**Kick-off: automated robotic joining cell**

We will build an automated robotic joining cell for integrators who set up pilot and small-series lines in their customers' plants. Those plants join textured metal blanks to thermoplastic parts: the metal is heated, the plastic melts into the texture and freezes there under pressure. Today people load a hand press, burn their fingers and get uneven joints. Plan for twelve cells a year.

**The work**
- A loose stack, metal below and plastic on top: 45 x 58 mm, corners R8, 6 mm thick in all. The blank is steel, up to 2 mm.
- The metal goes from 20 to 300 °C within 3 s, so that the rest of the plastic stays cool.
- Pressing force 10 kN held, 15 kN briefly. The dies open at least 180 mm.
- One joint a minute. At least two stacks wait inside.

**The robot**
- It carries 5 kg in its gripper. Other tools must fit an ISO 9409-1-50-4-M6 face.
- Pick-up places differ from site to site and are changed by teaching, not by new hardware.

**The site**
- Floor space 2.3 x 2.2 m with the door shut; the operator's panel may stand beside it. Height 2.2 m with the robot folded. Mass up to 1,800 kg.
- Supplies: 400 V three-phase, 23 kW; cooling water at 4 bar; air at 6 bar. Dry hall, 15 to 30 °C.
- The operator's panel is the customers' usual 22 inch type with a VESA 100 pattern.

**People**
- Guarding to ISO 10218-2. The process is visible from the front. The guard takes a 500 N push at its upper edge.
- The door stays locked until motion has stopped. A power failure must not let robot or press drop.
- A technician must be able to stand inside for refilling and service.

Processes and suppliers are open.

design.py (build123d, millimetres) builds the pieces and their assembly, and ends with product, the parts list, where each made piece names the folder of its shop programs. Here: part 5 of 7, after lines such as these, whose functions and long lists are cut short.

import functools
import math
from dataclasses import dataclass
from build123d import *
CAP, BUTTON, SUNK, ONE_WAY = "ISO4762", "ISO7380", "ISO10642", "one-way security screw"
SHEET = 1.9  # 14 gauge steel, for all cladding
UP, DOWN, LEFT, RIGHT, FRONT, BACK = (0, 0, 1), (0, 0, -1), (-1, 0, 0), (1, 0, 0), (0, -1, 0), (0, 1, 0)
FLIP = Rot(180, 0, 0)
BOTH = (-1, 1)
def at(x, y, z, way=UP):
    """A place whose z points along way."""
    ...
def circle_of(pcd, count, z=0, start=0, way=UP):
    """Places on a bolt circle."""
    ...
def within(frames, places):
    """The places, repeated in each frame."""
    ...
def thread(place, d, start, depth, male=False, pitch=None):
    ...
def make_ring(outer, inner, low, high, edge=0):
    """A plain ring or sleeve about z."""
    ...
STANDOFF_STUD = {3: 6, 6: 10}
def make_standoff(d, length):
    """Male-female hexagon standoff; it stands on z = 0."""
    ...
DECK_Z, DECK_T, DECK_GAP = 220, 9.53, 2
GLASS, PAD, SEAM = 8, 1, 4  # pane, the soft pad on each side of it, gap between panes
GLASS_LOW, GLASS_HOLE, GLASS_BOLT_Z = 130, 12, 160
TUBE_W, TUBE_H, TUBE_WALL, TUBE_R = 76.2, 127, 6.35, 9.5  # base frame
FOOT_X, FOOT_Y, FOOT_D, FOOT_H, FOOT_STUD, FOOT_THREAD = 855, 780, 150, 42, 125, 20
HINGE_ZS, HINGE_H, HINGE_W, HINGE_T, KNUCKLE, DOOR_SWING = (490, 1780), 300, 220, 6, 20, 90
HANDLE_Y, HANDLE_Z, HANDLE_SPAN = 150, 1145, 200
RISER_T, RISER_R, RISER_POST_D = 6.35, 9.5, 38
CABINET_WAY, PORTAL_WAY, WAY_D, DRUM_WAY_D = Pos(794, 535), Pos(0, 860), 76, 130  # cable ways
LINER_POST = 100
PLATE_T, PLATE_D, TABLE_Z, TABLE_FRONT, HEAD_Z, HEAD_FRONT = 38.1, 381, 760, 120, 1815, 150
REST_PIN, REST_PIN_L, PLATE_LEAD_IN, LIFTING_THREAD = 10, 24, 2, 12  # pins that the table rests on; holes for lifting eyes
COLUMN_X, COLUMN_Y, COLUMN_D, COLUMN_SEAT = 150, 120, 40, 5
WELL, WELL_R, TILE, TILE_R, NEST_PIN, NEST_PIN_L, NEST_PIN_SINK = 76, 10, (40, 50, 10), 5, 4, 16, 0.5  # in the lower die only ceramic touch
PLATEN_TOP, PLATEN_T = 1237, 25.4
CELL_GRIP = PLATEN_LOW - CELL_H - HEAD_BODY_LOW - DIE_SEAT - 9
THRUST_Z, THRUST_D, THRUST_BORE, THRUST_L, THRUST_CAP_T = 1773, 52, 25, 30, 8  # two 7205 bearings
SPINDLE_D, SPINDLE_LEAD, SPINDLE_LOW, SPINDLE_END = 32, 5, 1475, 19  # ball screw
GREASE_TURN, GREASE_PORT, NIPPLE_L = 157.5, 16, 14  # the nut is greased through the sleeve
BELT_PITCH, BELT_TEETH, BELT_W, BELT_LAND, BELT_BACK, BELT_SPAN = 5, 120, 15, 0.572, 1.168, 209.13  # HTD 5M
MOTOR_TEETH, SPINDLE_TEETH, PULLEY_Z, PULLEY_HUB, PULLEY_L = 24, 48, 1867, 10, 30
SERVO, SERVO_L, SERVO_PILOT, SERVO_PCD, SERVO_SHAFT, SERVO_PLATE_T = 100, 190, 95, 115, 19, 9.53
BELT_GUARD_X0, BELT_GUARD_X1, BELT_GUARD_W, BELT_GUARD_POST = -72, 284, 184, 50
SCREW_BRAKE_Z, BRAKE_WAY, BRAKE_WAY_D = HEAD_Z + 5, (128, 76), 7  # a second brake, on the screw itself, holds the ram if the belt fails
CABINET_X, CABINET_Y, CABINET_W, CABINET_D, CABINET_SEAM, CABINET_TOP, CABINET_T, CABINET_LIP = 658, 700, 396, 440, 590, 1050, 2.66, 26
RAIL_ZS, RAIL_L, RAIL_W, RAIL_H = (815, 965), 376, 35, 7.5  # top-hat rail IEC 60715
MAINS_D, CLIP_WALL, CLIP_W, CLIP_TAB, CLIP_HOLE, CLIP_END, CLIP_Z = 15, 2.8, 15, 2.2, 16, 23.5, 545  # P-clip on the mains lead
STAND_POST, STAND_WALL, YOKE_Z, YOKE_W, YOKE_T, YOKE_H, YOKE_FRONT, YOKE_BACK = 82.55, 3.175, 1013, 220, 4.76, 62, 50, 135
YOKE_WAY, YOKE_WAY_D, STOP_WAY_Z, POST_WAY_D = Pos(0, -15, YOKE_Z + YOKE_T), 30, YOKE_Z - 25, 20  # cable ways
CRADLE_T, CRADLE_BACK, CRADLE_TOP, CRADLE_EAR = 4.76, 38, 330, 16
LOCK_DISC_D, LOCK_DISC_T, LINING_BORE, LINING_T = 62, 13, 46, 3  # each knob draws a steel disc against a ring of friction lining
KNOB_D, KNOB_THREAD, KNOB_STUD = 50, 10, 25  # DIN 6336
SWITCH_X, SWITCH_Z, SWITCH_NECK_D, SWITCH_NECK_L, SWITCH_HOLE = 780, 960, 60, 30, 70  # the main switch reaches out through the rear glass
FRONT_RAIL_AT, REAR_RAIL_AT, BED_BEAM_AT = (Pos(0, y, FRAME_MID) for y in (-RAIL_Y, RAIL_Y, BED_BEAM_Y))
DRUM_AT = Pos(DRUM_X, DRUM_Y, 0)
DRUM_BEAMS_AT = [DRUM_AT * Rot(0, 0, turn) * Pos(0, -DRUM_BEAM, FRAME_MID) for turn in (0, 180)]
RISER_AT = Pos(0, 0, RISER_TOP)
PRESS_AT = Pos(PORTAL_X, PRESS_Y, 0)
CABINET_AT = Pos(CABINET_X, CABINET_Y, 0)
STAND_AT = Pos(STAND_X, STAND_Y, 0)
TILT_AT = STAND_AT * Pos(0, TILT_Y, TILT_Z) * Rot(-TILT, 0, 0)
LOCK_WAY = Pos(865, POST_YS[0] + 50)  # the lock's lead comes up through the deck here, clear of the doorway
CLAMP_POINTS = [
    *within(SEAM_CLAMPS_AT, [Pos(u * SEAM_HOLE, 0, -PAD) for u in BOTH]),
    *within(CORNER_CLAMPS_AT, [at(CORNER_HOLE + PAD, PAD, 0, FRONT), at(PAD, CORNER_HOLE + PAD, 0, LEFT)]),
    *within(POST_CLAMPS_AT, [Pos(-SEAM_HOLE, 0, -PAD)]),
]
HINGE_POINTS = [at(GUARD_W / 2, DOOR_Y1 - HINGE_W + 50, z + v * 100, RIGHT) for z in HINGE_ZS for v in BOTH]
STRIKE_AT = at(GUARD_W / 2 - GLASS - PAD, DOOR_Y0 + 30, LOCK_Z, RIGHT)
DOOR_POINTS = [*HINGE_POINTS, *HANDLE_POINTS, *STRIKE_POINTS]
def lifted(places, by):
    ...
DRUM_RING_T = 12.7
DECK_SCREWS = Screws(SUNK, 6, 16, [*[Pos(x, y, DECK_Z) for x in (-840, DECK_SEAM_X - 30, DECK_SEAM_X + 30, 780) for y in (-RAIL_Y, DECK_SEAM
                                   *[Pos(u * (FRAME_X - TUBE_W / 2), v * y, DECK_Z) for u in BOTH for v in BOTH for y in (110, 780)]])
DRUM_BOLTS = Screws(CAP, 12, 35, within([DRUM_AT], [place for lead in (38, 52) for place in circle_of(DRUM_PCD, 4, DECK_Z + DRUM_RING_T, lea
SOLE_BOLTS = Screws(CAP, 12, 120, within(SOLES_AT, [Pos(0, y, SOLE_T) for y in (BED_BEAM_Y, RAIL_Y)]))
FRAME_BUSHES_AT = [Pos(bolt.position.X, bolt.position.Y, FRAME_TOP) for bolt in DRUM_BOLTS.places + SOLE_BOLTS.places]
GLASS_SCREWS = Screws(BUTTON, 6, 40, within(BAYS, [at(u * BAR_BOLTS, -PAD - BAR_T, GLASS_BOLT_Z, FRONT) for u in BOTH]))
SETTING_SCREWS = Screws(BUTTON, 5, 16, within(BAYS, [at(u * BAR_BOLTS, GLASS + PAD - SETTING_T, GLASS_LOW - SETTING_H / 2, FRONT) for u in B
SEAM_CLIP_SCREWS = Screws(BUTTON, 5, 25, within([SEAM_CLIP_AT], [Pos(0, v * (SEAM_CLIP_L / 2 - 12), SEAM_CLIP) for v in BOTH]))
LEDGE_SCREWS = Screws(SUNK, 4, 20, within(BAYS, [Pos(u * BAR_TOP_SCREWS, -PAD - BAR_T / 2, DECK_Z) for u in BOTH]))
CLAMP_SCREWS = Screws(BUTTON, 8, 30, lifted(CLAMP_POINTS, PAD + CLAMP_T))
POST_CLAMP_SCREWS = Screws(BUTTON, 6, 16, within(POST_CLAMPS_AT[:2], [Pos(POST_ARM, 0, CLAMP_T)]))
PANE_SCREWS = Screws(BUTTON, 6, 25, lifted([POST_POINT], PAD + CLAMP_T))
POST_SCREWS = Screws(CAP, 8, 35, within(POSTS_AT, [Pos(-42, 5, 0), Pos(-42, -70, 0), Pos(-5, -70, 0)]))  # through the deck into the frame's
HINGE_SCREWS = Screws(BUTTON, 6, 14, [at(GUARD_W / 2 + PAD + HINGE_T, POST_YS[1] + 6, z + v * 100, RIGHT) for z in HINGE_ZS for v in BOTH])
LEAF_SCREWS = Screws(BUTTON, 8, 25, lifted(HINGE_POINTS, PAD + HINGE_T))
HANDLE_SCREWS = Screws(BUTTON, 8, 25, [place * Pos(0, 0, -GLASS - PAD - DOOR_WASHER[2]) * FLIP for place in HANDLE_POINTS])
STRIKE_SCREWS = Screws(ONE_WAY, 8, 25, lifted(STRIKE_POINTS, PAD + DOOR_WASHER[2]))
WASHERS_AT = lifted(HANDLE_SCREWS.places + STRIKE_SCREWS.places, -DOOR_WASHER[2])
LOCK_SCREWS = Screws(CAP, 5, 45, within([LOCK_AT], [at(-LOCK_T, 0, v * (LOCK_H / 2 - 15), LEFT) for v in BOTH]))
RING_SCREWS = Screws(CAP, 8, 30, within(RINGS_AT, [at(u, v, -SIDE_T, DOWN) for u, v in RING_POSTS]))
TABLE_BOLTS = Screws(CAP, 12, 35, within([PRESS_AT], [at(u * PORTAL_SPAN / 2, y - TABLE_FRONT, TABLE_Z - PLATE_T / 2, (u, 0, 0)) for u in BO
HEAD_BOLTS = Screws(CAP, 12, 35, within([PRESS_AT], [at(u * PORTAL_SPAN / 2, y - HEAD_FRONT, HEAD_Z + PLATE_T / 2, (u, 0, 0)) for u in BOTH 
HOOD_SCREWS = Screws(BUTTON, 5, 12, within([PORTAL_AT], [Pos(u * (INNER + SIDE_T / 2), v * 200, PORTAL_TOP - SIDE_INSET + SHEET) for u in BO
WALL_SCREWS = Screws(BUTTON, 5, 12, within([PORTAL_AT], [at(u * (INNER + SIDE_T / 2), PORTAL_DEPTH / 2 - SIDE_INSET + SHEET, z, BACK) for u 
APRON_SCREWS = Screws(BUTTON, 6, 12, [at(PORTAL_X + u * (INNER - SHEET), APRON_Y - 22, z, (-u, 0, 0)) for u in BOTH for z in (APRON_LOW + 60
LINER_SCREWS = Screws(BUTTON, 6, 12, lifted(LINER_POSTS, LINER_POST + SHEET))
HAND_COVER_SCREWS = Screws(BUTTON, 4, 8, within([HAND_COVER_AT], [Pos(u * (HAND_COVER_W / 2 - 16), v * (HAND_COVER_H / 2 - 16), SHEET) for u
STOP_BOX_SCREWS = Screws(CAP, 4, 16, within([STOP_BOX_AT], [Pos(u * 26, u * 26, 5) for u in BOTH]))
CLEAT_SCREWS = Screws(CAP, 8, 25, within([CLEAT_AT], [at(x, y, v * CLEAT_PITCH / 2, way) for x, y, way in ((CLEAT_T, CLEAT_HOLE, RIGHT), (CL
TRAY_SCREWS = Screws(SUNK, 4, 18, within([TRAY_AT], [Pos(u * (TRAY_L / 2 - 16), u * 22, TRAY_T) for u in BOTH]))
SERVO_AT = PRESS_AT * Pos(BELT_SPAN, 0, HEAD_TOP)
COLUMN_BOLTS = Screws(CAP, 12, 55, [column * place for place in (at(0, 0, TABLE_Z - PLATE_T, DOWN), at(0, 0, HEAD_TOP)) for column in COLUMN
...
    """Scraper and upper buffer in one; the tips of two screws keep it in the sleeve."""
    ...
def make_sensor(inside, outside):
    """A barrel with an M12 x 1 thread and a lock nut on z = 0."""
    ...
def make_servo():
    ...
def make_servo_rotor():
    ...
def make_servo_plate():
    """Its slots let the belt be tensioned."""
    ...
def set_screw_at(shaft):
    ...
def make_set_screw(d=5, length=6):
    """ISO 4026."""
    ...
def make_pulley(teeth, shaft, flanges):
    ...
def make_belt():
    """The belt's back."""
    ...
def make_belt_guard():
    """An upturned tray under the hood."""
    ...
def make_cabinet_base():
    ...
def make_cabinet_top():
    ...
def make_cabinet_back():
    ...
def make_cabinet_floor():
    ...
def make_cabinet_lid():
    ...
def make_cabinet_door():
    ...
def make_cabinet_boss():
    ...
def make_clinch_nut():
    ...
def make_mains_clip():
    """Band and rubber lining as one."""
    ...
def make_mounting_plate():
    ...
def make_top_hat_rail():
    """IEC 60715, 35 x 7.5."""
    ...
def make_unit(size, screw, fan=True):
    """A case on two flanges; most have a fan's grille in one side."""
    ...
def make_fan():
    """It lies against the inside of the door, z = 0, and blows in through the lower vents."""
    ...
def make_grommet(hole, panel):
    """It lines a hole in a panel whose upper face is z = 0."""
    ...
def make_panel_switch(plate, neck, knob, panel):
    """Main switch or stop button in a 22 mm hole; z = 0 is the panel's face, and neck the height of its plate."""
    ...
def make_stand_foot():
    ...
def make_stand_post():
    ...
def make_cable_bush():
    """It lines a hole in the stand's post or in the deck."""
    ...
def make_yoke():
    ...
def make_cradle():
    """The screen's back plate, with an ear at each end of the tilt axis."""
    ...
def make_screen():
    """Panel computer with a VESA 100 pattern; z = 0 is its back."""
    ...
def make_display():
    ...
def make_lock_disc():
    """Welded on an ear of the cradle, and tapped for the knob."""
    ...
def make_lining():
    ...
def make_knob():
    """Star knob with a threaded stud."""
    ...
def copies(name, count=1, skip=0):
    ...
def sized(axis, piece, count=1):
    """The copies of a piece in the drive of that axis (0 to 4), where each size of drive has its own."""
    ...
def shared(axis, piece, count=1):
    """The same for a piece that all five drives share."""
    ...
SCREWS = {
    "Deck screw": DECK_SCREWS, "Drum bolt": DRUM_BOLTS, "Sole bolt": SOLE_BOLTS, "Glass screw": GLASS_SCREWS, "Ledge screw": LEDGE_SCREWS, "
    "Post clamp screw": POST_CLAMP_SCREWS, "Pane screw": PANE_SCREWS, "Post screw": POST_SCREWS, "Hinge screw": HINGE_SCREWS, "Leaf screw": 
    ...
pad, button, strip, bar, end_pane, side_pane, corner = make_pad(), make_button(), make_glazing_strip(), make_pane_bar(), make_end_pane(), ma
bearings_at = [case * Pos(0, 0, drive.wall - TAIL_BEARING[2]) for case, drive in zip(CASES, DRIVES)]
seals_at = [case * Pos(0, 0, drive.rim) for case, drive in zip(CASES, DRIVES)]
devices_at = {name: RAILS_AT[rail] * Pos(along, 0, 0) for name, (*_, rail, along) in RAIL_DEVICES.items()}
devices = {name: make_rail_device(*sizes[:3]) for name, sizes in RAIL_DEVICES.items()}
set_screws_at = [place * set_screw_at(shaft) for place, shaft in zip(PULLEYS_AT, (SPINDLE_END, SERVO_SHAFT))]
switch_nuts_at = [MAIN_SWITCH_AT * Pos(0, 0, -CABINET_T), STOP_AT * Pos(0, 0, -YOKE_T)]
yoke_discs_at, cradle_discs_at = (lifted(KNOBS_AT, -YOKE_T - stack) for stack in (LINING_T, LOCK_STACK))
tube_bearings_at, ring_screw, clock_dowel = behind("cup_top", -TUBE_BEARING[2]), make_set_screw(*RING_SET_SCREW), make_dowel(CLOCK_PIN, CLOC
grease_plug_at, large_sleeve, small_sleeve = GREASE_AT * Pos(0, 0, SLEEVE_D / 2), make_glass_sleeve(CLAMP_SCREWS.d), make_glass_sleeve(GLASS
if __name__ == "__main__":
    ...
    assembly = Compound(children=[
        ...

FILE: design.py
        PRESS_AT * make_sleeve(),  # Sleeve-1
        grease_plug_at * make_grease_plug(),  # Grease plug-1
        PRESS_AT * make_wiper(),  # Wiper-1
        *[place * make_sensor(8, 42) for place in SWITCHES_AT],  # Limit switch
        PYROMETER_AT * make_sensor(12, 20),  # Pyrometer-1
        SERVO_AT * make_servo(),  # Servo-1
        SERVO_AT * make_servo_rotor(),  # Servo rotor-1
        SERVO_AT * make_servo_plate(),  # Servo plate-1
        PULLEYS_AT[0] * make_pulley(SPINDLE_TEETH, SPINDLE_END, 1),  # Screw pulley-1
        PULLEYS_AT[1] * make_pulley(MOTOR_TEETH, SERVO_SHAFT, 2),  # Motor pulley-1
        *[place * make_set_screw() for place in set_screws_at],  # Set screw
        PRESS_AT * make_belt(),  # Belt-1
        *[place * make_standoff(6, BELT_GUARD_POST) for place in BELT_GUARD_POSTS],  # Belt guard post
        BELT_GUARD_AT * make_belt_guard(),  # Belt guard-1
        COOLER_AT * make_unit(COOLER, 6, fan=False),  # Cooler-1
        CABINET_AT * make_cabinet_base(),  # Cabinet base-1
        CABINET_AT * make_cabinet_top(),  # Cabinet top-1
        CABINET_AT * make_cabinet_back(),  # Cabinet back-1
        CABINET_AT * RISER_AT * make_cabinet_floor(),  # Cabinet floor-1
        CABINET_AT * Pos(0, 0, CABINET_TOP - CABINET_T) * make_cabinet_lid(),  # Cabinet lid-1
        CABINET_DOOR_AT * make_cabinet_door(),  # Cabinet door-1
        *[place * make_cabinet_boss() for place in BOSSES_AT],  # Cabinet boss
        *[place * make_clinch_nut() for place in CLINCH_NUTS_AT],  # Clinch nut
        CLIP_AT * make_mains_clip(),  # Mains clip-1
        PANEL_AT * make_mounting_plate(),  # Mounting plate-1
        *[place * make_top_hat_rail() for place in RAILS_AT],  # Top-hat rail
        GENERATOR_AT * make_unit(GENERATOR, 6),  # Generator-1
        ARM_SUPPLY_AT * make_unit(ARM_SUPPLY, 4),  # Arm supply-1
        PRESS_DRIVE_AT * make_unit(PRESS_DRIVE, 4),  # Press drive-1
        VALVES_AT * make_unit(VALVES, 4, fan=False),  # Valve terminal-1
        devices_at["Control computer"] * devices["Control computer"],  # Control computer-1
        devices_at["Safety controller"] * devices["Safety controller"],  # Safety controller-1
        devices_at["Fieldbus terminals"] * devices["Fieldbus terminals"],  # Fieldbus terminals-1
        devices_at["Control supply"] * devices["Control supply"],  # Control supply-1
        devices_at["Circuit breaker"] * devices["Circuit breaker"],  # Circuit breaker-1
        devices_at["Contactor"] * devices["Contactor"],  # Contactor-1
        devices_at["Second contactor"] * devices["Second contactor"],  # Second contactor-1
        devices_at["Arm fuses"] * devices["Arm fuses"],  # Arm fuses-1
        devices_at["Branch fuses"] * devices["Branch fuses"],  # Branch fuses-1
        devices_at["Terminal row"] * devices["Terminal row"],  # Terminal row-1
        FAN_AT * make_fan(),  # Cabinet fan-1
        CABINET_WAY * RISER_AT * Pos(0, 0, CABINET_T) * make_grommet(WAY_D, CABINET_T + RISER_T),  # Cabinet grommet-1
        PORTAL_WAY * RISER_AT * make_grommet(WAY_D, RISER_T),  # Portal grommet-1
        STAND_AT * YOKE_WAY * make_grommet(YOKE_WAY_D, YOKE_T),  # Yoke grommet-1
        MAIN_SWITCH_AT * make_panel_switch(SWITCH_NECK_D, SWITCH_NECK_L, 44, CABINET_T),  # Main switch-1
        STOP_AT * make_panel_switch(30, 4, 38, YOKE_T),  # Stop button-1
        *[place * make_ring(30, 22, -5, 0, 0.5) for place in switch_nuts_at],  # Switch nut
        STAND_AT * make_stand_foot(),  # Stand foot-1
        STAND_AT * make_stand_post(),  # Stand post-1
        *[place * make_cable_bush() for place in within([STAND_AT], POST_WAYS) + [LOCK_WAY * Pos(0, 0, DECK_Z)]],  # Cable bush
        STAND_AT * make_yoke(),  # Yoke-1
        TILT_AT * make_cradle(),  # Cradle-1
        SCREEN_AT * make_screen(),  # Screen-1
        SCREEN_AT * make_display(),  # Touch glass-1
        *[place * make_knob() for place in KNOBS_AT],  # Tilt knob
        *[place * make_lining() for place in yoke_discs_at],  # Yoke lock disc
        *[place * make_lock_disc() for place in cradle_discs_at],  # Cradle lock disc
        DRUM_AT * Pos(0, 0, DECK_Z) * make_drum_shell(),  # Drum shell-1
        HATCH_EDGE_AT * make_drum_hatch(),  # Drum hatch-1
        DRUM_AT * Pos(0, 0, DECK_Z) * make_drum_foot(),  # Drum foot-1
        DRUM_AT * Pos(0, 0, DRUM_TOP - DRUM_RING_T) * make_drum_flange(),  # Drum flange-1
        DRUM_AT * Pos(0, 0, DRUM_TOP) * make_drive_plate(),  # Drive plate-1
        *[place * make_standoff(6, STEP_POST) for place in STEP_POSTS],  # Step post
        DRUM_AT * Pos(0, 0, DRIVE_PLATE_TOP + STEP_POST) * FLIP * make_drum_step(),  # Drum step-1
        FACES[0] * make_turret(),  # Turret-1
        NECK_AT * make_neck(),  # Neck-1
        SHOULDER_AT * make_shoulder(),  # Shoulder-1
        CASES[1] * make_link_root(),  # Link root-1
        LINK_AT * make_link(),  # Long link-1
        HEAD_AT * make_link_head(),  # Link head-1
        CASES[2] * make_forearm(),  # Forearm-1
        WRIST_AT * make_wrist(),  # Wrist-1
        WRIST_AT * make_wrist_cover(),  # Wrist cover-1
        CASES[4] * make_hub(),  # Hub-1
        CAPS_AT[0] * make_shoulder_cap(),  # Shoulder cap-1
        CAPS_AT[1] * make_elbow_cap(),  # Elbow cap-1
        CAPS_AT[2] * make_wrist_cap(),  # Wrist cap-1
        CAPS_AT[3] * make_hub_cap(),  # Hub cap-1
        *[place * make_rear_cap() for place in REAR_CAPS_AT],  # Rear cap
        *[place * make_faceplate() for place in FACEPLATES_AT],  # Faceplate
        seals_at[1] * make_joint_seal(LARGE, ROOT_BARREL),  # Shoulder seal-1
        seals_at[2] * make_joint_seal(MEDIUM, ELBOW_BARREL),  # Elbow seal-1
        seals_at[3] * make_joint_seal(SMALL, TIP_BARREL),  # Wrist seal-1
        seals_at[4] * make_joint_seal(SMALL, HUB_BARREL),  # Hub seal-1
        SERVICE_PLUG_AT * make_service_plug(),  # Service socket-1
        *[place * make_fitting() for place in (ELBOW_FITTING_AT, BEAM_FITTING_AT, TIP_FITTING_AT)],  # Hose fitting
        BEAM_AT * make_beam(),  # Tool beam-1
        TOOL_FLANGE_AT * make_tool_pilot(),  # Tool pilot-1
        TOOL_PIN_AT * Pos(0, 0, -8) * make_dowel(TOOL_PIN, 16),  # Tool pin-1
        BEAM_AT * make_beam_cover(),  # Beam cover-1
        GRIPPER_AT * make_gripper_plate(),  # Gripper plate-1
        GRIPPER_AT * make_gripper_body(),  # Gripper body-1
        *[place * make_gripper_jaw() for place in JAWS_AT],  # Gripper jaw
        *[place * make_finger() for place in JAWS_AT],  # Finger
        *[place * make_reducer_housing(LARGE) for place in of_size(CASES, LARGE)],  # Large reducer housing
        *[place * make_reducer_output(LARGE) for place in of_size(OUTPUTS, LARGE)],  # Large reducer output
        *[place * make_reducer_input(LARGE) for place in of_size(CASES, LARGE)],  # Large reducer input
        *[place * make_stator(LARGE) for place in of_size(CASES, LARGE)],  # Large stator
        *[place * make_rotor(LARGE) for place in of_size(CASES, LARGE)],  # Large rotor
        *[place * make_rotor_shaft(LARGE) for place in of_size(CASES, LARGE)],  # Large rotor shaft
        *[place * make_motor_housing(LARGE) for place in of_size(CASES, LARGE)],  # Large motor housing
        *[place * make_tube_flange(LARGE) for place in of_size(FACES, LARGE)],  # Large tube flange
        *[place * make_cable_tube(LARGE) for place in of_size(OUTPUTS, LARGE)],  # Large cable tube
        *[place * make_brake(LARGE) for place in of_size(behind("back"), LARGE)],  # Large brake
        *[place * make_brake_disc(LARGE) for place in of_size(behind("back"), LARGE)],  # Large brake disc
        *[place * make_standoff(3, LARGE.reader_post) for place in within(of_size(behind("back"), LARGE), POST_CIRCLE)],  # Large reader post
        *[place * FLANGE_SCREWS[LARGE].part for place in FLANGE_SCREWS[LARGE].places],  # Large flange screw
        *[place * OUTPUT_SCREWS[LARGE].part for place in OUTPUT_SCREWS[LARGE].places],  # Large output screw
        *[place * ROTOR_SCREWS[LARGE].part for place in ROTOR_SCREWS[LARGE].places],  # Large rotor screw
        *[place * BRAKE_SCREWS[LARGE].part for place in BRAKE_SCREWS[LARGE].places],  # Large brake screw
        *[place * make_reducer_housing(MEDIUM) for place in of_size(CASES, MEDIUM)],  # Medium reducer housing
        *[place * make_reducer_output(MEDIUM) for place in of_size(OUTPUTS, MEDIUM)],  # Medium reducer output
        *[place * make_reducer_input(MEDIUM) for place in of_size(CASES, MEDIUM)],  # Medium reducer input
        *[place * make_stator(MEDIUM) for place in of_size(CASES, MEDIUM)],  # Medium stator
        *[place * make_rotor(MEDIUM) for place in of_size(CASES, MEDIUM)],  # Medium rotor
        *[place * make_rotor_shaft(MEDIUM) for place in of_size(CASES, MEDIUM)],  # Medium rotor shaft
        *[place * make_motor_housing(MEDIUM) for place in of_size(CASES, MEDIUM)],  # Medium motor housing
        *[place * make_tube_flange(MEDIUM) for place in of_size(FACES, MEDIUM)],  # Medium tube flange
        *[place * make_cable_tube(MEDIUM) for place in of_size(OUTPUTS, MEDIUM)],  # Medium cable tube
        *[place * make_brake(MEDIUM) for place in of_size(behind("back"), MEDIUM)],  # Medium brake
        *[place * make_brake_disc(MEDIUM) for place in of_size(behind("back"), MEDIUM)],  # Medium brake disc
        *[place * make_standoff(3, MEDIUM.reader_post) for place in within(of_size(behind("back"), MEDIUM), POST_CIRCLE)],  # Medium reader post
        *[place * FLANGE_SCREWS[MEDIUM].part for place in FLANGE_SCREWS[MEDIUM].places],  # Medium flange screw
        *[place * OUTPUT_SCREWS[MEDIUM].part for place in OUTPUT_SCREWS[MEDIUM].places],  # Medium output screw
        *[place * ROTOR_SCREWS[MEDIUM].part for place in ROTOR_SCREWS[MEDIUM].places],  # Medium rotor screw
        *[place * BRAKE_SCREWS[MEDIUM].part for place in BRAKE_SCREWS[MEDIUM].places],  # Medium brake screw
        *[place * make_reducer_housing(SMALL) for place in of_size(CASES, SMALL)],  # Small reducer housing
        *[place * make_reducer_output(SMALL) for place in of_size(OUTPUTS, SMALL)],  # Small reducer output
        *[place * make_reducer_input(SMALL) for place in of_size(CASES, SMALL)],  # Small reducer input
        *[place * make_stator(SMALL) for place in of_size(CASES, SMALL)],  # Small stator
        *[place * make_rotor(SMALL) for place in of_size(CASES, SMALL)],  # Small rotor
        *[place * make_rotor_shaft(SMALL) for place in of_size(CASES, SMALL)],  # Small rotor shaft
        *[place * make_motor_housing(SMALL) for place in of_size(CASES, SMALL)],  # Small motor housing
        *[place * make_tube_flange(SMALL) for place in of_size(FACES, SMALL)],  # Small tube flange
        *[place * make_cable_tube(SMALL) for place in of_size(OUTPUTS, SMALL)],  # Small cable tube
        *[place * make_brake(SMALL) for place in of_size(behind("back"), SMALL)],  # Small brake
        *[place * make_brake_disc(SMALL) for place in of_size(behind("back"), SMALL)],  # Small brake disc
        *[place * make_standoff(3, SMALL.reader_post) for place in within(of_size(behind("back"), SMALL), POST_CIRCLE)],  # Small reader post
        *[place * FLANGE_SCREWS[SMALL].part for place in FLANGE_SCREWS[SMALL].places],  # Small flange screw
        *[place * OUTPUT_SCREWS[SMALL].part for place in OUTPUT_SCREWS[SMALL].places],  # Small output screw
        *[place * ROTOR_SCREWS[SMALL].part for place in ROTOR_SCREWS[SMALL].places],  # Small rotor screw
        *[place * BRAKE_SCREWS[SMALL].part for place in BRAKE_SCREWS[SMALL].places],  # Small brake screw
        *[place * make_tail_bearing_inner() for place in bearings_at],  # Tail bearing inner
        *[place * make_tail_bearing_outer() for place in bearings_at],  # Tail bearing outer
        *[place * make_load_ring() for place in lifted(of_size(FACES, LARGE), OUTPUT_FLANGE_T)],  # Load ring
        *[place * make_motor_encoder_ring() for place in behind("reader")],  # Motor encoder ring
        *[place * make_output_encoder_ring() for place in behind("reader")],  # Output encoder ring
        *[place * make_encoder_reader() for place in behind("reader")],  # Encoder reader
        *[place * make_drive_board() for place in behind("board")],  # Drive board
        *[place * ring_screw for place in within(behind("reader"), [MOTOR_RING_SCREW])],  # Motor ring screw
        *[place * ring_screw for place in within(behind("reader"), [OUTPUT_RING_SCREW])],  # Output ring screw
        *[place * make_tail_cup(LARGE) for place in behind("reader")[:2]],  # Long tail cup
        *[place * make_tail_cup(SMALL) for place in behind("reader")[2:]],  # Short tail cup
        *[place * make_tube_bearing_inner() for place in tube_bearings_at],  # Tube bearing inner
        *[place * make_tube_bearing_outer() for place in tube_bearings_at],  # Tube bearing outer
        *[place * make_thermal_pad() for place in behind("cup_top")],  # Thermal pad
        *[place * clock_dowel for place in FLANGE_PINS_AT],  # Flange pin
        *[place * make_dowel(CLOCK_PIN, OUTPUT_PIN_L) for place in OUTPUT_PINS_AT],  # Output pin
        *[place * make_standoff(3, SLIP_RING_POST) for place in within(behind("board", BOARD_T)[:1], BOARD_CIRCLE)],  # Slip ring post
        BASE_RING_AT * make_base_ring_stator(),  # Base slip ring stator-1
        RING_ROTORS_AT[0] * make_base_ring_rotor(),  # Base slip ring rotor-1
        TOOL_RING_AT * make_tool_ring_stator(),  # Tool slip ring stator-1
        RING_ROTORS_AT[1] * make_tool_ring_rotor(),  # Tool slip ring rotor-1
        *[place * DECK_SCREWS.part for place in DECK_SCREWS.places],  # Deck screw
        *[place * DRUM_BOLTS.part for place in DRUM_BOLTS.places],  # Drum bolt
        *[place * SOLE_BOLTS.part for place in SOLE_BOLTS.places],  # Sole bolt
        *[place * GLASS_SCREWS.part for place in GLASS_SCREWS.places],  # Glass screw
        *[place * LEDGE_SCREWS.part for place in LEDGE_SCREWS.places],  # Ledge screw
        *[place * CLAMP_SCREWS.part for place in CLAMP_SCREWS.places],  # Clamp screw
        *[place * POST_CLAMP_SCREWS.part for place in POST_CLAMP_SCREWS.places],  # Post clamp screw
        *[place * PANE_SCREWS.part for place in PANE_SCREWS.places],  # Pane screw
        *[place * POST_SCREWS.part for place in POST_SCREWS.places],  # Post screw
        *[place * HINGE_SCREWS.part for place in HINGE_SCREWS.places],  # Hinge screw

        *[place * LEAF_SCREWS.part for place in LEAF_SCREWS.places],  # Leaf screw
        *[place * HANDLE_SCREWS.part for place in HANDLE_SCREWS.places],  # Handle screw
        *[place * STRIKE_SCREWS.part for place in STRIKE_SCREWS.places],  # Strike screw
        *[place * LOCK_SCREWS.part for place in LOCK_SCREWS.places],  # Lock screw
        *[place * RING_SCREWS.part for place in RING_SCREWS.places],  # Ring screw
        *[place * TABLE_BOLTS.part for place in TABLE_BOLTS.places],  # Table bolt
        *[place * HEAD_BOLTS.part for place in HEAD_BOLTS.places],  # Head bolt
        *[place * HOOD_SCREWS.part for place in HOOD_SCREWS.places],  # Hood screw
        *[place * WALL_SCREWS.part for place in WALL_SCREWS.places],  # Wall screw
        *[place * APRON_SCREWS.part for place in APRON_SCREWS.places],  # Apron screw
        *[place * LINER_SCREWS.part for place in LINER_SCREWS.places],  # Liner screw
        *[place * CLEAT_SCREWS.part for place in CLEAT_SCREWS.places],  # Cleat screw
        *[place * TRAY_SCREWS.part for place in TRAY_SCREWS.places],  # Tray screw
        *[place * COLUMN_BOLTS.part for place in COLUMN_BOLTS.places],  # Column bolt
        *[place * ANVIL_BOLTS.part for place in ANVIL_BOLTS.places],  # Anvil bolt
        *[place * DIE_SCREWS.part for place in DIE_SCREWS.places],  # Die screw
        *[place * HEAD_BODY_SCREWS.part for place in HEAD_BODY_SCREWS.places],  # Head body screw
        *[place * CELL_SCREWS.part for place in CELL_SCREWS.places],  # Load cell screw
        *[place * RAM_SCREWS.part for place in RAM_SCREWS.places],  # Ram screw
        *[place * BUSH_SCREWS.part for place in BUSH_SCREWS.places],  # Bush screw
        *[place * MATCH_SCREWS.part for place in MATCH_SCREWS.places],  # Matching unit screw
        *[place * NUT_SCREWS.part for place in NUT_SCREWS.places],  # Ball nut screw
        *[place * THRUST_SCREWS.part for place in THRUST_SCREWS.places],  # Thrust cap screw
        *[place * CROWN_BOLTS.part for place in CROWN_BOLTS.places],  # Crown bolt
        *[place * SLEEVE_SCREWS.part for place in SLEEVE_SCREWS.places],  # Sleeve screw
        *[place * SERVO_SCREWS.part for place in SERVO_SCREWS.places],  # Servo screw
        *[place * TENSION_SCREWS.part for place in TENSION_SCREWS.places],  # Tension screw
        *[place * COOLER_SCREWS.part for place in COOLER_SCREWS.places],  # Cooler screw
        *[place * GENERATOR_SCREWS.part for place in GENERATOR_SCREWS.places],  # Generator screw
        *[place * UNIT_SCREWS.part for place in UNIT_SCREWS.places],  # Unit screw
        *[place * RAIL_SCREWS.part for place in RAIL_SCREWS.places],  # Rail screw
        *[place * CABINET_SCREWS.part for place in CABINET_SCREWS.places],  # Cabinet screw
        *[place * PANEL_SCREWS.part for place in PANEL_SCREWS.places],  # Mounting plate screw
        *[place * DOOR_SCREWS.part for place in DOOR_SCREWS.places],  # Cabinet door screw
        *[place * WIPER_SCREWS.part for place in WIPER_SCREWS.places],  # Wiper screw
        *[place * BELT_GUARD_SCREWS.part for place in BELT_GUARD_SCREWS.places],  # Belt guard screw
        *[place * CLIP_SCREWS.part for place in CLIP_SCREWS.places],  # Clip screw
        *[place * EARTH_SCREWS.part for place in EARTH_SCREWS.places],  # Earth screw
        *[place * HATCH_SCREWS.part for place in HATCH_SCREWS.places],  # Hatch screw
        *[place * FAN_SCREWS.part for place in FAN_SCREWS.places],  # Fan screw
        *[place * VESA_SCREWS.part for place in VESA_SCREWS.places],  # Screen screw
        *[place * PLATE_BOLTS.part for place in PLATE_BOLTS.places],  # Drive plate bolt
        *[place * STEP_SCREWS.part for place in STEP_SCREWS.places],  # Step screw
        *[place * NECK_SCREWS.part for place in NECK_SCREWS.places],  # Neck screw
        *[place * SPIGOT_SCREWS.part for place in SPIGOT_SCREWS.places],  # Spigot screw
        *[place * BOARD_SCREWS.part for place in BOARD_SCREWS.places],  # Board screw
        *[place * CAP_SCREWS.part for place in CAP_SCREWS.places],  # Cap screw
        *[place * FACEPLATE_SCREWS.part for place in FACEPLATE_SCREWS.places],  # Faceplate screw
        *[place * TOOL_RING_SCREWS.part for place in TOOL_RING_SCREWS.places],  # Slip ring screw
        *[place * COVER_SCREWS.part for place in COVER_SCREWS.places],  # Wrist cover screw
        *[place * TOOL_SCREWS.part for place in TOOL_SCREWS.places],  # Tool screw
        *[place * BEAM_COVER_SCREWS.part for place in BEAM_COVER_SCREWS.places],  # Beam cover screw
        *[place * GRIPPER_PLATE_SCREWS.part for place in GRIPPER_PLATE_SCREWS.places],  # Gripper plate screw
        *[place * GRIPPER_SCREWS.part for place in GRIPPER_SCREWS.places],  # Gripper screw
        *[place * FINGER_SCREWS.part for place in FINGER_SCREWS.places],  # Finger screw
        *[place * SETTING_SCREWS.part for place in SETTING_SCREWS.places],  # Setting bar screw
        *[place * SEAM_CLIP_SCREWS.part for place in SEAM_CLIP_SCREWS.places],  # Seam clip screw
        *[place * HAND_COVER_SCREWS.part for place in HAND_COVER_SCREWS.places],  # Hand cover screw
        *[place * STOP_BOX_SCREWS.part for place in STOP_BOX_SCREWS.places],  # Stop box screw
        *[place * VALVE_SCREWS.part for place in VALVE_SCREWS.places],  # Valve screw
        *[place * SCREW_BRAKE_SCREWS.part for place in SCREW_BRAKE_SCREWS.places],  # Screw brake screw
        *[place * CUP_SCREWS.part for place in CUP_SCREWS.places],  # Cup screw
    ])

    # ------------------------------------------------------------ pieces

    STEEL, SHEET_STEEL, ALUMINIUM, SHEET_ALUMINIUM, CASTING = "mild steel S235", "steel DC01", "aluminium 6061-T6", "aluminium 5052-H32", "aluminium A356"
    BLACK, DARK, SLATE, SATIN, SILVER, BRIGHT = "#1c1d24 paint", "#262b36 paint", "#4a4d58 paint", "#a9a9b3 plastic", "#d2d2d8 paint", "aluminium"
    sizes = (LARGE, MEDIUM, SMALL)
    made = [
        (STEEL, BLACK, ["Front rail", "Rear rail", "Side rail", "Front beam", "Middle beam", "Bed beam", "Frame bush", "Foot plate", "Riser", "Table", "Head plate", "Pedestal", "Servo plate",
                        "Drum shell", "Drum foot", "Drum flange"]),
        (STEEL, DARK, ["Side frame", "Sole", "Stand foot", "Stand post", "Yoke", "Cradle", "Lock post", "Hinge post", "Post foot", "Cabinet boss", "Cradle lock disc"]),
        (STEEL, "zinc steel", ["Riser post", "Thrust cap", "Nut plate", "Load ring"]),
        (SHEET_STEEL, SLATE, ["Front skirt", "Side skirt", "Skirt corner", "Hood"]),
        (SHEET_STEEL, DARK, ["Back wall", "Liner", "Apron", "Cabinet base", "Cabinet top", "Cabinet back", "Cabinet floor", "Cabinet lid", "Cabinet door", "Belt guard"]),
        (SHEET_STEEL, BLACK, ["Drum step", "Drum hatch", "Hand cover"]),
        ("galvanised steel DX51D", "zinc steel", ["Mounting plate"]),
        ("alloy steel 42CrMo4", "bright steel", [f"{drive.label} rotor shaft" for drive in sizes]),
        ("stainless steel 304", "stainless steel", [f"{drive.label} cable tube" for drive in sizes]),
        ("copper", "copper", ["Inductor"]),
        (ALUMINIUM, DARK, ["Front left deck", "Front right deck", "Rear left deck", "Rear right deck", "Bracket bar", "Bracket shelf", "Bracket rib", "Bracket post", "Cleat"]),
        (ALUMINIUM, BLACK, ["Button", "Seam clamp", "Corner clamp", "Post clamp", "Anvil", "Head body", "Platen", "Crown", "Turret", "Neck", "Long link", "Wrist",
                            "Shoulder cap", "Elbow cap", "Wrist cap", "Hub cap", "Rear cap", "Finger"]),
        (ALUMINIUM, BRIGHT, ["Pane bar", "Front ledge", "Side ledge", "Ram", "Sleeve", "Drive plate", "Faceplate", "Gripper plate", "Ring post", "Long tail cup", "Short tail cup",
                             *[f"{drive.label} {piece}" for drive in sizes for piece in ("motor housing", "tube flange")]]),
        (SHEET_ALUMINIUM, BLACK, ["Beam cover"]),
        (CASTING, BLACK, ["Shoulder", "Link root", "Link head", "Forearm", "Hub"]),
        ("ABS", SATIN, ["Portal ring"]),
        (CASTING, SILVER, ["Tool beam"]),
        ("acrylic", "#e6189a plastic", ["Front light guide", "Side light guide"]),
        ("acetal (POM)", "black plastic", ["Door sill", "Setting bar", "Seam clip", "Tray", "Wiper", "Tool pilot", "Brake spacer"]),
        ("PET", "black plastic", ["Glazing strip", "Outer pad"]),
        ("PA12", "black plastic", ["Wrist cover"]),
        ("phenolic laminate", "#2a2522 plastic", ["Lower die", "Upper die"]),
        ("felt", "black felt", ["Shoulder seal", "Elbow seal", "Wrist seal", "Hub seal"]),
        ("FR4", "green plastic", ["Drive board"]),
        ("silicone", "grey rubber", ["Thermal pad"]),
    ]
    pieces = {name: {"folder": name.lower().replace(" ", "_"), "material": material, "finish": finish} for material, finish, names in made for name in names}
    pieces["Inner pad"] = pieces["Outer pad"]
    pieces.update({name: {"bought": f"{screws.standard} M{screws.d}x{screws.length}", "finish": "blackened steel"} for name, screws in SCREWS.items()})

    def bought(name, material, finish, grams, threads=()):
        return {"bought": name, "material": material, "finish": finish, "grams": round(grams), **({"threads": list(threads)} if threads else {})}

    def glass(name, piece):
        return bought(f"toughened glass {GLASS} mm, {name}, cut, drilled and polished", "glass", "clear", piece.volume * 0.0025)

    def standoff(d, length):
        threads = [thread(Location(), d, 0, STANDOFF_STUD[d], male=True), thread(Pos(0, 0, length), d, 0, 2.5 * d)]
        return bought(f"male-female hexagon standoff M{d} x {length}", "steel", "blackened steel", make_standoff(d, length).volume * 0.00785, threads)

    def fine(d, length, start=0, male=True):
        return [thread(Location(), d, start, length, male, pitch=1)]

    for drive, brake_kind, (housing_g, output_g, input_g, stator_g, rotor_g, brake_g) in (
        (LARGE, "permanent-magnet", (5236, 1540, 660, 920, 367, 650)),
        (MEDIUM, "slim spring-applied", (3060, 900, 400, 505, 177, 280)),
        (SMALL, "slim spring-applied", (1428, 420, 190, 332, 120, 280)),
    ):
        motor = f"{drive.stator_d} x {drive.stack}, bore {drive.rotor_bore}, {drive.torque} N m, wound for {drive.rpm} rpm at 48 V, {drive.amps} A"
        brake = f"{brake_kind} power-off brake {drive.brake} N m, 24 V 12 W, bore {BRAKE_BORE} with flats"
        reducer = f"strain wave reducer, hollow unit {drive.size}{', high torque' * (drive is LARGE)}, {drive.ratio} to 1, {drive.rated} N m, bore {drive.bore}"
        outputs = [thread(place, drive.screw, 0, drive.output_depth) for place in circle_of(drive.output_pcd, DRIVE_SCREWS, drive.face)]
        inputs = [thread(place, drive.input_screw, 0, INPUT_DEPTH) for place in circle_of(drive.input_pcd, 6, drive.input_end, 0, DOWN)]
        pieces[f"{drive.label} reducer housing"] = bought(reducer, "alloy steel", "grey steel", housing_g)
        pieces[f"{drive.label} reducer output"] = bought(reducer, "bearing steel", "bright steel", output_g, outputs)
        pieces[f"{drive.label} reducer input"] = bought(reducer, "alloy steel", "bright steel", input_g, inputs)
        pieces[f"{drive.label} stator"] = bought(f"frameless torque motor {motor}", "electrical steel", "copper", stator_g)
        pieces[f"{drive.label} rotor"] = bought(f"frameless torque motor {motor}", "steel", "grey steel", rotor_g)
        pieces[f"{drive.label} brake"] = bought(brake, "steel", "blackened steel", brake_g)
        pieces[f"{drive.label} brake disc"] = bought(brake, "steel", "grey steel", 50)
        pieces[f"{drive.label} reader post"] = standoff(3, drive.reader_post)

    ENCODER = "dual absolute magnetic ring encoder, 20 bit, 5 V, for hollow shafts"
    BASE_RING, TOOL_RING = "slip ring with rotary union, 4 ways 48 V 40 A, 6 ways 2 A, 1 air channel", "capsule slip ring with rotary union, 2 ways 48 V 40 A, 6 ways 2 A, 1 air channel"
    GRIPPER_UNIT, HINGE = f"parallel gripper with servo motor 24 V and holding brake, 200 N, {JAW_TRAVEL} mm a jaw", f"glass door hinge {HINGE_H} long with a stop at {DOOR_SWING} degrees"
    SERVO_UNIT, BALL_SCREW = "servo motor 400 V 1.5 kW, 4.8 N m, 3000 rpm, with brake and absolute encoder", f"ball screw {SPINDLE_D} x {SPINDLE_LEAD} with flanged nut, end machined"
    THRUST, SCREEN = "angular contact ball bearing 7205, matched pair", "panel computer with 22 inch touch screen, 24 V 45 W"
    LOCK = "guard-locking safety switch 24 V, locked by spring and unlocked by power, two channels, with escape release, emergency stop, key switch and socket for an enabling switch"
    STOP_STATION = "emergency stop station, two contacts"
    ring_thread = lambda screw, bore_d: [thread(screw, RING_SET_SCREW[0], RING_SET_SCREW[1] - (ENCODER_RING_D - bore_d) / 2, (ENCODER_RING_D - bore_d) / 2)]
    pieces.update({
        "Levelling foot": bought(f"levelling foot M{FOOT_THREAD}, {FOOT_D} across, 30 kN", "steel", "black rubber", 2600, [thread(Pos(0, 0, FOOT_H + FOOT_STUD), FOOT_THREAD, 0, FOOT_STUD, male=True)]),
        "Foot nut": {"bought": f"ISO4035 M{FOOT_THREAD}"},
        "Clinch nut": {"bought": "CLINCH M4"},
        "Die washer": {"bought": "ISO7089 M10"},
        "Set screw": {"bought": "ISO4026 M5x6"},
        "Tool pin": {"bought": f"ISO2338 {TOOL_PIN}x16"},
        "Tail bearing inner": {"bought": "BEARING 6805"},
        "Tail bearing outer": {"bought": "BEARING 6805"},
        "Tube bearing inner": {"bought": "BEARING 6803"},
        "Tube bearing outer": {"bought": "BEARING 6803"},
        "Liner nut": {"bought": "CLINCH M4"},
        "Rest pin": {"bought": f"ISO2338 {REST_PIN}x{REST_PIN_L}"},
        "Flange pin": {"bought": f"ISO2338 {CLOCK_PIN}x{CLOCK_PIN_L}"},
        "Output pin": {"bought": f"ISO2338 {CLOCK_PIN}x{OUTPUT_PIN_L}"},
        **{f"{name} ring screw": {"bought": "ISO4026 M{}x{}".format(*RING_SET_SCREW)} for name in ("Motor", "Output")},
        "Screw brake": pieces["Small brake"],
        "Screw brake disc": pieces["Small brake disc"],
        "LED tape": bought("side-emitting LED tape 24 V 9 W, magenta", "PC", "#e6189a plastic", 25),
        "End pane": glass("end pane", end_pane),
        "Side pane": glass("side pane", side_pane),
        "Switch pane": glass("rear pane", make_switch_pane()),
        "Post pane": glass("post pane", make_post_pane()),
        "Door pane": glass("door", make_door_pane()),
        "Hinge post leaf": bought(HINGE, "stainless steel", "#8d9099 paint", 900),
        "Hinge door leaf": bought(HINGE, "stainless steel", "#8d9099 paint", 3400),
        "Door washer": bought("large washer ISO7093 M8, 24 x 2", "steel", "blackened steel", 6),
        **{f"{name} glass sleeve": bought(f"nylon sleeve for glass fittings, M{screws.d} in a hole of {GLASS_HOLE}, {GLASS} long", "PA6", "white plastic", 1)
           for name, screws in (("Large", CLAMP_SCREWS), ("Small", GLASS_SCREWS))},
        "Strike screw": bought(f"{ONE_WAY} M{STRIKE_SCREWS.d} x {STRIKE_SCREWS.length}", "stainless steel", "blackened steel", 11, [thread(Location(), STRIKE_SCREWS.d, 0, STRIKE_SCREWS.length, male=True)]),
        "Door lock": bought(LOCK, "PA6-GF30", "#b9c6dc plastic", 800),
        "Lock stop button": bought(LOCK, "PA6", "red plastic", 15),
        "Stop box": bought(STOP_STATION, "PC", "yellow plastic", 170),
        "Stop box button": bought(STOP_STATION, "PA6", "red plastic", 15),
        "Door strike": bought("actuator for guard-locking switch", "stainless steel", "grey steel", 700, STRIKE_SCREWS.threads(STRIKE_AT, STRIKE_GRIP, 15)),
        "Door handle": bought(f"bar handle, {HANDLE_SPAN} centres, M8", "aluminium", "#aeb2bb paint", 260, [thread(at(0, v * HANDLE_SPAN / 2, 0, DOWN), 8, 0, 14) for v in BOTH]),
        "Liner post": standoff(6, LINER_POST),
        "Step post": standoff(6, STEP_POST),
        "Belt guard post": standoff(6, BELT_GUARD_POST),
        "Slip ring post": standoff(3, SLIP_RING_POST),
        "Bar plug": bought("ribbed tube plug 3 x 3 inch", "LDPE", "#262b36 plastic", 22),
        "Rib plug": bought("ribbed tube plug 3 x 1.5 inch", "LDPE", "#262b36 plastic", 12),
        "Post plug": bought("ribbed tube plug 3 x 2 inch", "LDPE", "#262b36 plastic", 15),
        "Flux concentrator": bought("ferrite E core for induction coils, ground to height", "ferrite", "dark grey plastic", 370),
        "Nest tile": bought("zirconia wear tile {} x {} x {}, ground, with one hole".format(*TILE), "ceramic", "white plastic", 115),
        "Nest pin": bought(f"zirconia locating pin {NEST_PIN} x {NEST_PIN_L}, tapered nose", "ceramic", "white plastic", 1),
        "Grease plug": bought(f"rubber blanking plug for a hole of {GREASE_PORT}", "rubber", "grey rubber", 2),
        "Load cell": bought("pancake load cell 20 kN, 2 mV/V", "alloy steel", "bright steel", 4300, HEAD_BODY_SCREWS.threads(PRESS_AT, CELL_GRIP, 20)),
        "Guide column": bought(f"hardened and chromed linear shaft {COLUMN_D} h6, ends tapped M12", "hardened shaft steel", "chrome", 10400,
                               [thread(place, 12, 0, 30) for place in (Pos(0, 0, HEAD_Z + COLUMN_SEAT), at(0, 0, TABLE_Z - COLUMN_SEAT, DOWN))]),
        "Ball bush": bought("flanged linear ball bush LMF40", "bearing steel", "bright steel", 1060),
        "Matching unit": bought("induction matching unit 15 kW, water-cooled", "aluminium", BLACK, 4500, MATCH_SCREWS.threads(PRESS_AT, PLATEN_T, 14)),
        "Ball screw": bought(BALL_SCREW, "bearing steel", "bright steel", 2200, [thread(Pos(0, 0, SCREW_BRAKE_Z), THRUST_BORE, 0, SCREW_BRAKE_Z - THRUST_Z - THRUST_L + 1, True, 1.5)]),
        "Ball nut": bought(BALL_SCREW, "bearing steel", "bright steel", 620),
        "Thrust bearing inner": bought(THRUST, "bearing steel", "bright steel", 130),
        "Thrust bearing outer": bought(THRUST, "bearing steel", "bright steel", 130),
        "Lock nut": bought("slotted lock nut KM5, M25 x 1.5, self-locking", "steel", "bright steel", 25, [thread(Pos(0, 0, 7), THRUST_BORE, 0, 7, pitch=1.5)]),
        "Limit switch": bought("inductive proximity sensor M12, 24 V, 4 mm range on all metals", "brass", "nickel", 25, fine(12, 8)),
        "Pyrometer": bought("infrared temperature sensor head M12, 24 V, 50 to 600 C", "stainless steel", "stainless steel", 40, fine(12, 12)),
        "Servo": bought(SERVO_UNIT, "aluminium", BLACK, 4300, SERVO_SCREWS.threads(SERVO_AT, SERVO_PLATE_T, 14)),
        "Servo rotor": bought(SERVO_UNIT, "steel", "bright steel", 1900),
        "Screw pulley": bought(f"flanged timing pulley HTD 5M, {SPINDLE_TEETH} teeth, bore {SPINDLE_END} with keyway", "aluminium", BRIGHT, 230, [thread(set_screw_at(SPINDLE_END), 5, -1, 7)]),
        "Motor pulley": bought(f"flanged timing pulley HTD 5M, {MOTOR_TEETH} teeth, bore {SERVO_SHAFT} with keyway", "steel", "bright steel", 160, [thread(set_screw_at(SERVO_SHAFT), 5, -1, 7)]),
        "Belt": bought(f"timing belt HTD {BELT_TEETH * BELT_PITCH}-5M-{BELT_W}", "rubber", "black rubber", 36),
        "Cooler": bought("water-to-water cooler for 8 kW, works' side for 4 bar, pump 400 V 0.4 kW, with flow switch and temperature sensor", "steel", DARK, 20000),
        "Generator": bought("induction generator 400 V 15 kW, water-cooled", "steel", "light grey paint", 26000),
        "Arm supply": bought("fan-cooled power supply 400 V to 48 V 90 A, 160 A for 5 s, with brake chopper", "aluminium", "light grey paint", 7500),
        "Press drive": bought("servo drive 400 V 1.5 kW with safe torque off", "aluminium", "light grey paint", 2400),
        "Valve terminal": bought("valve terminal 24 V, 6 bar, with filter regulator and pressure sensor", "aluminium", "light grey paint", 900),
        "Top-hat rail": bought(f"top-hat rail 35 x 7.5, {RAIL_L} long", "steel", "zinc steel", 110),
        **{name: bought(f"{text}, with clip for top-hat rail", "PA6", "light grey plastic", grams) for name, text, grams in (
            ("Control computer", "industrial computer 24 V 40 W", 900), ("Safety controller", "safety controller 24 V, two channels, with CANopen Safety and monitoring of position and speed", 350),
            ("Fieldbus terminals", "fieldbus terminals 24 V with load cell amplifier", 400), ("Control supply", "power supply 400 V to 24 V 10 A", 900),
            ("Circuit breaker", "circuit breaker 400 V 40 A, three poles", 380),
            *[(name, "safety contactor 400 V 40 A with mirror contact, coil 24 V", 550) for name in ("Contactor", "Second contactor")],
            ("Arm fuses", "fuse holders 80 V DC, three of 40 A and one of 2 A, with terminals for 0 V and the bus", 350),
            ("Branch fuses", "six fuse terminals 500 V, 6 A and 16 A", 150), ("Terminal row", "terminal blocks 10 mm2 with earth", 200))},
        "Cabinet fan": bought(f"axial fan {FAN} x {FAN} x {FAN_T}, 24 V 6 W, with M4 inserts", "PBT-GF30", "black plastic", 250, FAN_SCREWS.threads(FAN_AT, SHEET, 12)),
        **{f"{name} grommet": bought(f"rubber grommet for a hole of {hole} and a panel of {panel:g}", "rubber", "black rubber", grams)
           for name, hole, panel, grams in (("Cabinet", WAY_D, CABINET_T + RISER_T, 8), ("Portal", WAY_D, RISER_T, 7), ("Yoke", YOKE_WAY_D, YOKE_T, 3))},
        "Cable bush": bought(f"ribbed push-in cable bush for a hole of {POST_WAY_D}", "PA6", "black plastic", 1),
        "Mains clip": bought(f"rubber-lined steel clamp for a cable of {MAINS_D}, one hole M6", "steel", "zinc steel", 15),
        "Main switch": bought("main switch 400 V 63 A, three poles, lockable, with extended handle", "PA6", "black plastic", 250, fine(22, 12)),
        "Stop button": bought("emergency stop button, two contacts, 22 mm", "PA6", "red plastic", 70, fine(22, 14)),
        "Switch nut": bought("mounting nut M22 x 1", "PA6", "black plastic", 3, fine(22, 5, male=False)),
        "Screen": bought(SCREEN, "aluminium", "#15161b paint", 7500, VESA_SCREWS.threads(SCREEN_AT, CRADLE_T, 10)),
        "Touch glass": bought(SCREEN, "glass", "#cdd5ee plastic", 690),
        "Tilt knob": bought(f"star knob {KNOB_D}, M{KNOB_THREAD}x{KNOB_STUD} stud, DIN 6336", "bakelite", "black plastic", 50, [thread(Location(), KNOB_THREAD, 0, KNOB_STUD, male=True)]),
        "Yoke lock disc": bought(f"friction lining ring {LOCK_DISC_D} x {LINING_BORE} x {LINING_T}", "phenolic laminate", "#2a2522 plastic", 7),
        "Service socket": bought("socket box for a service tool on the bus, M12 x 1 stem", "PA6", "#1c1d24 plastic", 60, fine(12, 8)),
        **{name: bought("bulkhead hose fitting M12 x 1", "brass", "blackened steel", 18, fine(12, 7)) for name in ("Hose fitting", "Die air fitting")},
        "Gripper body": bought(GRIPPER_UNIT, "aluminium", "grey steel", 330, GRIPPER_SCREWS.threads(GRIPPER_AT, GRIPPER_PLATE_T, 8)),
        "Gripper jaw": bought(GRIPPER_UNIT, "steel", "bright steel", 45, FINGER_SCREWS.threads(JAWS_AT[0], FINGER_T, 8, slice(2))),
        "Encoder reader": bought(ENCODER, "FR4", "green plastic", 24),
        "Motor encoder ring": bought(ENCODER, "stainless steel", "grey steel", 28, ring_thread(MOTOR_RING_SCREW, ENCODER_BORE)),
        "Output encoder ring": bought(ENCODER, "stainless steel", "grey steel", 28, ring_thread(OUTPUT_RING_SCREW, TUBE_SEAT)),
        "Base slip ring stator": bought(BASE_RING, "aluminium", BRIGHT, 320),
        "Base slip ring rotor": bought(BASE_RING, "brass", "brass", 130),
        "Tool slip ring stator": bought(TOOL_RING, "aluminium", BLACK, 45),
        "Tool slip ring rotor": bought(TOOL_RING, "brass", "brass", 40),
    })

    # ------------------------------------------------------------ bodies and joins

    def screws_of(name, first=0, count=None):
        return copies(name, len(SCREWS[name].places[first:][:count]), first)

    def ones(*names):
        return [f"{name}-1" for name in names]

    CUPS = copies("Long tail cup", 2) + copies("Short tail cup", 3)

    def case_of(axis):
        return [*sized(axis, "reducer housing"), *sized(axis, "motor housing"), *sized(axis, "stator"), *sized(axis, "flange screw", DRIVE_SCREWS),
                *sized(axis, "brake"), *sized(axis, "brake screw", 3), *sized(axis, "reader post", 3), CUPS[axis],
                *[copy for piece in ("Flange pin", "Tail bearing outer", "Encoder reader", "Tube bearing outer", "Thermal pad", "Drive board") for copy in shared(axis, piece)],
                *[copy for piece in ("Cup screw", "Board screw") for copy in shared(axis, piece, 3)]]

    def output_of(axis):
        return [*sized(axis, "reducer output"), *sized(axis, "tube flange"), *sized(axis, "cable tube"), *sized(axis, "output screw", DRIVE_SCREWS),
                *[copy for piece in ("Output pin", "Output encoder ring", "Output ring screw", "Tube bearing inner") for copy in shared(axis, piece)]]

    def rotor_of(axis):
        return [*sized(axis, "reducer input"), *sized(axis, "rotor shaft"), *sized(axis, "rotor"), *sized(axis, "rotor screw", 6),
                *shared(axis, "Tail bearing inner"), *sized(axis, "brake disc"), *shared(axis, "Motor encoder ring"), *shared(axis, "Motor ring screw")]

    def cap_screws(k):
        """The first screw of a cap, and how many it has: shoulder, elbow, wrist, hub, then the two rear caps."""
        counts = [cap.screws for cap in CAPS + [REAR_CAP] * 2]
        return "Cap screw", sum(counts[:k]), counts[k]

    FIXED_POINTS = len(CLAMP_POINTS) + 1
    AXES = ["base", "shoulder", "elbow", "wrist pitch", "tool turn"]
    CASE_BODIES = ["cell", "upper arm", "forearm", "forearm", "tool"]
    bodies = {
        "cell": ["Front rail-1"],
        "turret": [*output_of(0), *output_of(1), *copies("Load ring", 2), *ones("Base slip ring rotor", "Turret", "Neck", "Shoulder", "Rear cap"), *screws_of("Neck screw"), *screws_of("Spigot screw", 0, 4), *screws_of(*cap_screws(4))],
        "upper arm": [*case_of(1), *output_of(2), *ones("Link root", "Long link", "Link head", "Shoulder cap", "Shoulder seal", "Faceplate", "Faceplate screw"), "Rear cap-2",
                      *screws_of("Spigot screw", 4), *screws_of(*cap_screws(0)), *screws_of(*cap_screws(5))],
        "forearm": [*case_of(2), *case_of(3), *ones("Forearm", "Elbow cap", "Wrist cap", "Elbow seal", "Wrist seal", "Service socket", "Hose fitting"), "Faceplate-2", "Faceplate screw-2",
                    *screws_of(*cap_screws(1)), *screws_of(*cap_screws(2))],
        "wrist": [*output_of(3), *output_of(4), *ones("Wrist", "Wrist cover", "Tool slip ring rotor"), *screws_of("Wrist cover screw")],
        "tool": [*case_of(4), *ones("Hub", "Hub cap", "Hub seal", "Tool slip ring stator", "Tool beam", "Tool pilot", "Tool pin", "Beam cover", "Gripper plate", "Gripper body"), *copies("Hose fitting", 2, 1),
                 *screws_of(*cap_screws(3)), *[copy for name in ("Slip ring screw", "Tool screw", "Beam cover screw", "Gripper plate screw", "Gripper screw") for copy in screws_of(name)]],
        **{f"jaw {k + 1}": [*copies("Gripper jaw", 1, k), *copies("Finger", 1, k), *screws_of("Finger screw", 2 * k, 2)] for k in range(2)},
        **{f"{name} rotor": rotor_of(axis) for axis, name in enumerate(AXES)},
        "ram": [*ones("Ram", "Ball nut", "Platen", "Load cell", "Head body", "Upper die", "Inductor", "Flux concentrator", "Matching unit"), *copies("Ball bush", 2), *screws_of("Die screw", 4), *copies("Die washer", 4, 4),
                *[copy for name in ("Ball nut screw", "Ram screw", "Load cell screw", "Head body screw", "Bush screw", "Matching unit screw") for copy in screws_of(name)]],
        "press screw": ones("Ball screw", "Thrust bearing inner", "Lock nut", "Screw brake disc", "Brake spacer", "Screw pulley", "Set screw"),
        "press rotor": [*ones("Servo rotor", "Motor pulley"), "Set screw-2"],
        "door": [*ones("Door pane", "Door handle", "Door strike"), *copies("Hinge door leaf", 2), *screws_of("Leaf screw"), *screws_of("Handle screw"), *screws_of("Strike screw"),
                 *copies("Door washer", len(WASHERS_AT)), *copies("Large glass sleeve", len(DOOR_POINTS), len(CLAMP_POINTS)),
                 *copies("Outer pad", len(DOOR_POINTS), FIXED_POINTS), *copies("Inner pad", len(DOOR_POINTS), FIXED_POINTS), *copies("Button", len(HINGE_POINTS), len(CLAMP_POINTS))],
        "screen": [*ones("Cradle", "Screen", "Touch glass"), *screws_of("Screen screw"), *copies("Cradle lock disc", 2), *copies("Tilt knob", 2)],
    }

    def tube_under(place):
        tubes = zip(ones("Front beam", "Middle beam", "Bed beam", "Rear rail"), [*DRUM_BEAMS_AT, BED_BEAM_AT, REAR_RAIL_AT])
        return next(name for name, tube in tubes if abs(tube.position.Y - place.position.Y) < TUBE_W / 2)

    welds = [
        *[(rail, other) for rail in copies("Side rail", 2) for other in ones("Front rail", "Rear rail", "Front beam", "Middle beam", "Bed beam")],
        *zip(copies("Foot plate", 4), ["Front rail-1", "Rear rail-1"] * 2), *zip(copies("Foot plate", 4), ["Side rail-2"] * 2 + ["Side rail-1"] * 2),
        *zip(copies("Frame bush", len(FRAME_BUSHES_AT)), [tube_under(bush) for bush in FRAME_BUSHES_AT]),
        *zip(copies("Skirt corner", 4), ["Front skirt-1"] * 2 + ["Front skirt-2"] * 2), *zip(copies("Post foot", 2), ones("Lock post", "Hinge post")), *zip(copies("Sole", 2), copies("Side frame", 2)),
        *[("Bracket post-1", other) for other in ones("Bracket bar", "Bracket shelf", "Bracket rib")], ones("Bracket bar", "Bracket rib"),
        ones("Cabinet base", "Cabinet floor"), ones("Cabinet base", "Cabinet top"), ones("Cabinet top", "Cabinet lid"),
        *[ones("Cabinet back", other) for other in ("Cabinet base", "Cabinet top", "Cabinet floor", "Cabinet lid")],
        *zip(copies("Cabinet boss", len(BOSSES_AT)), ["Cabinet top-1"] * len(PANEL_POSTS) + ones("Cabinet base", "Cabinet door")),
        *[(disc, "Cradle-1") for disc in copies("Cradle lock disc", 2)],
        ones("Stand post", "Stand foot"), ones("Stand post", "Yoke"), ones("Drum shell", "Drum foot"), ones("Drum shell", "Drum flange"),
    ]
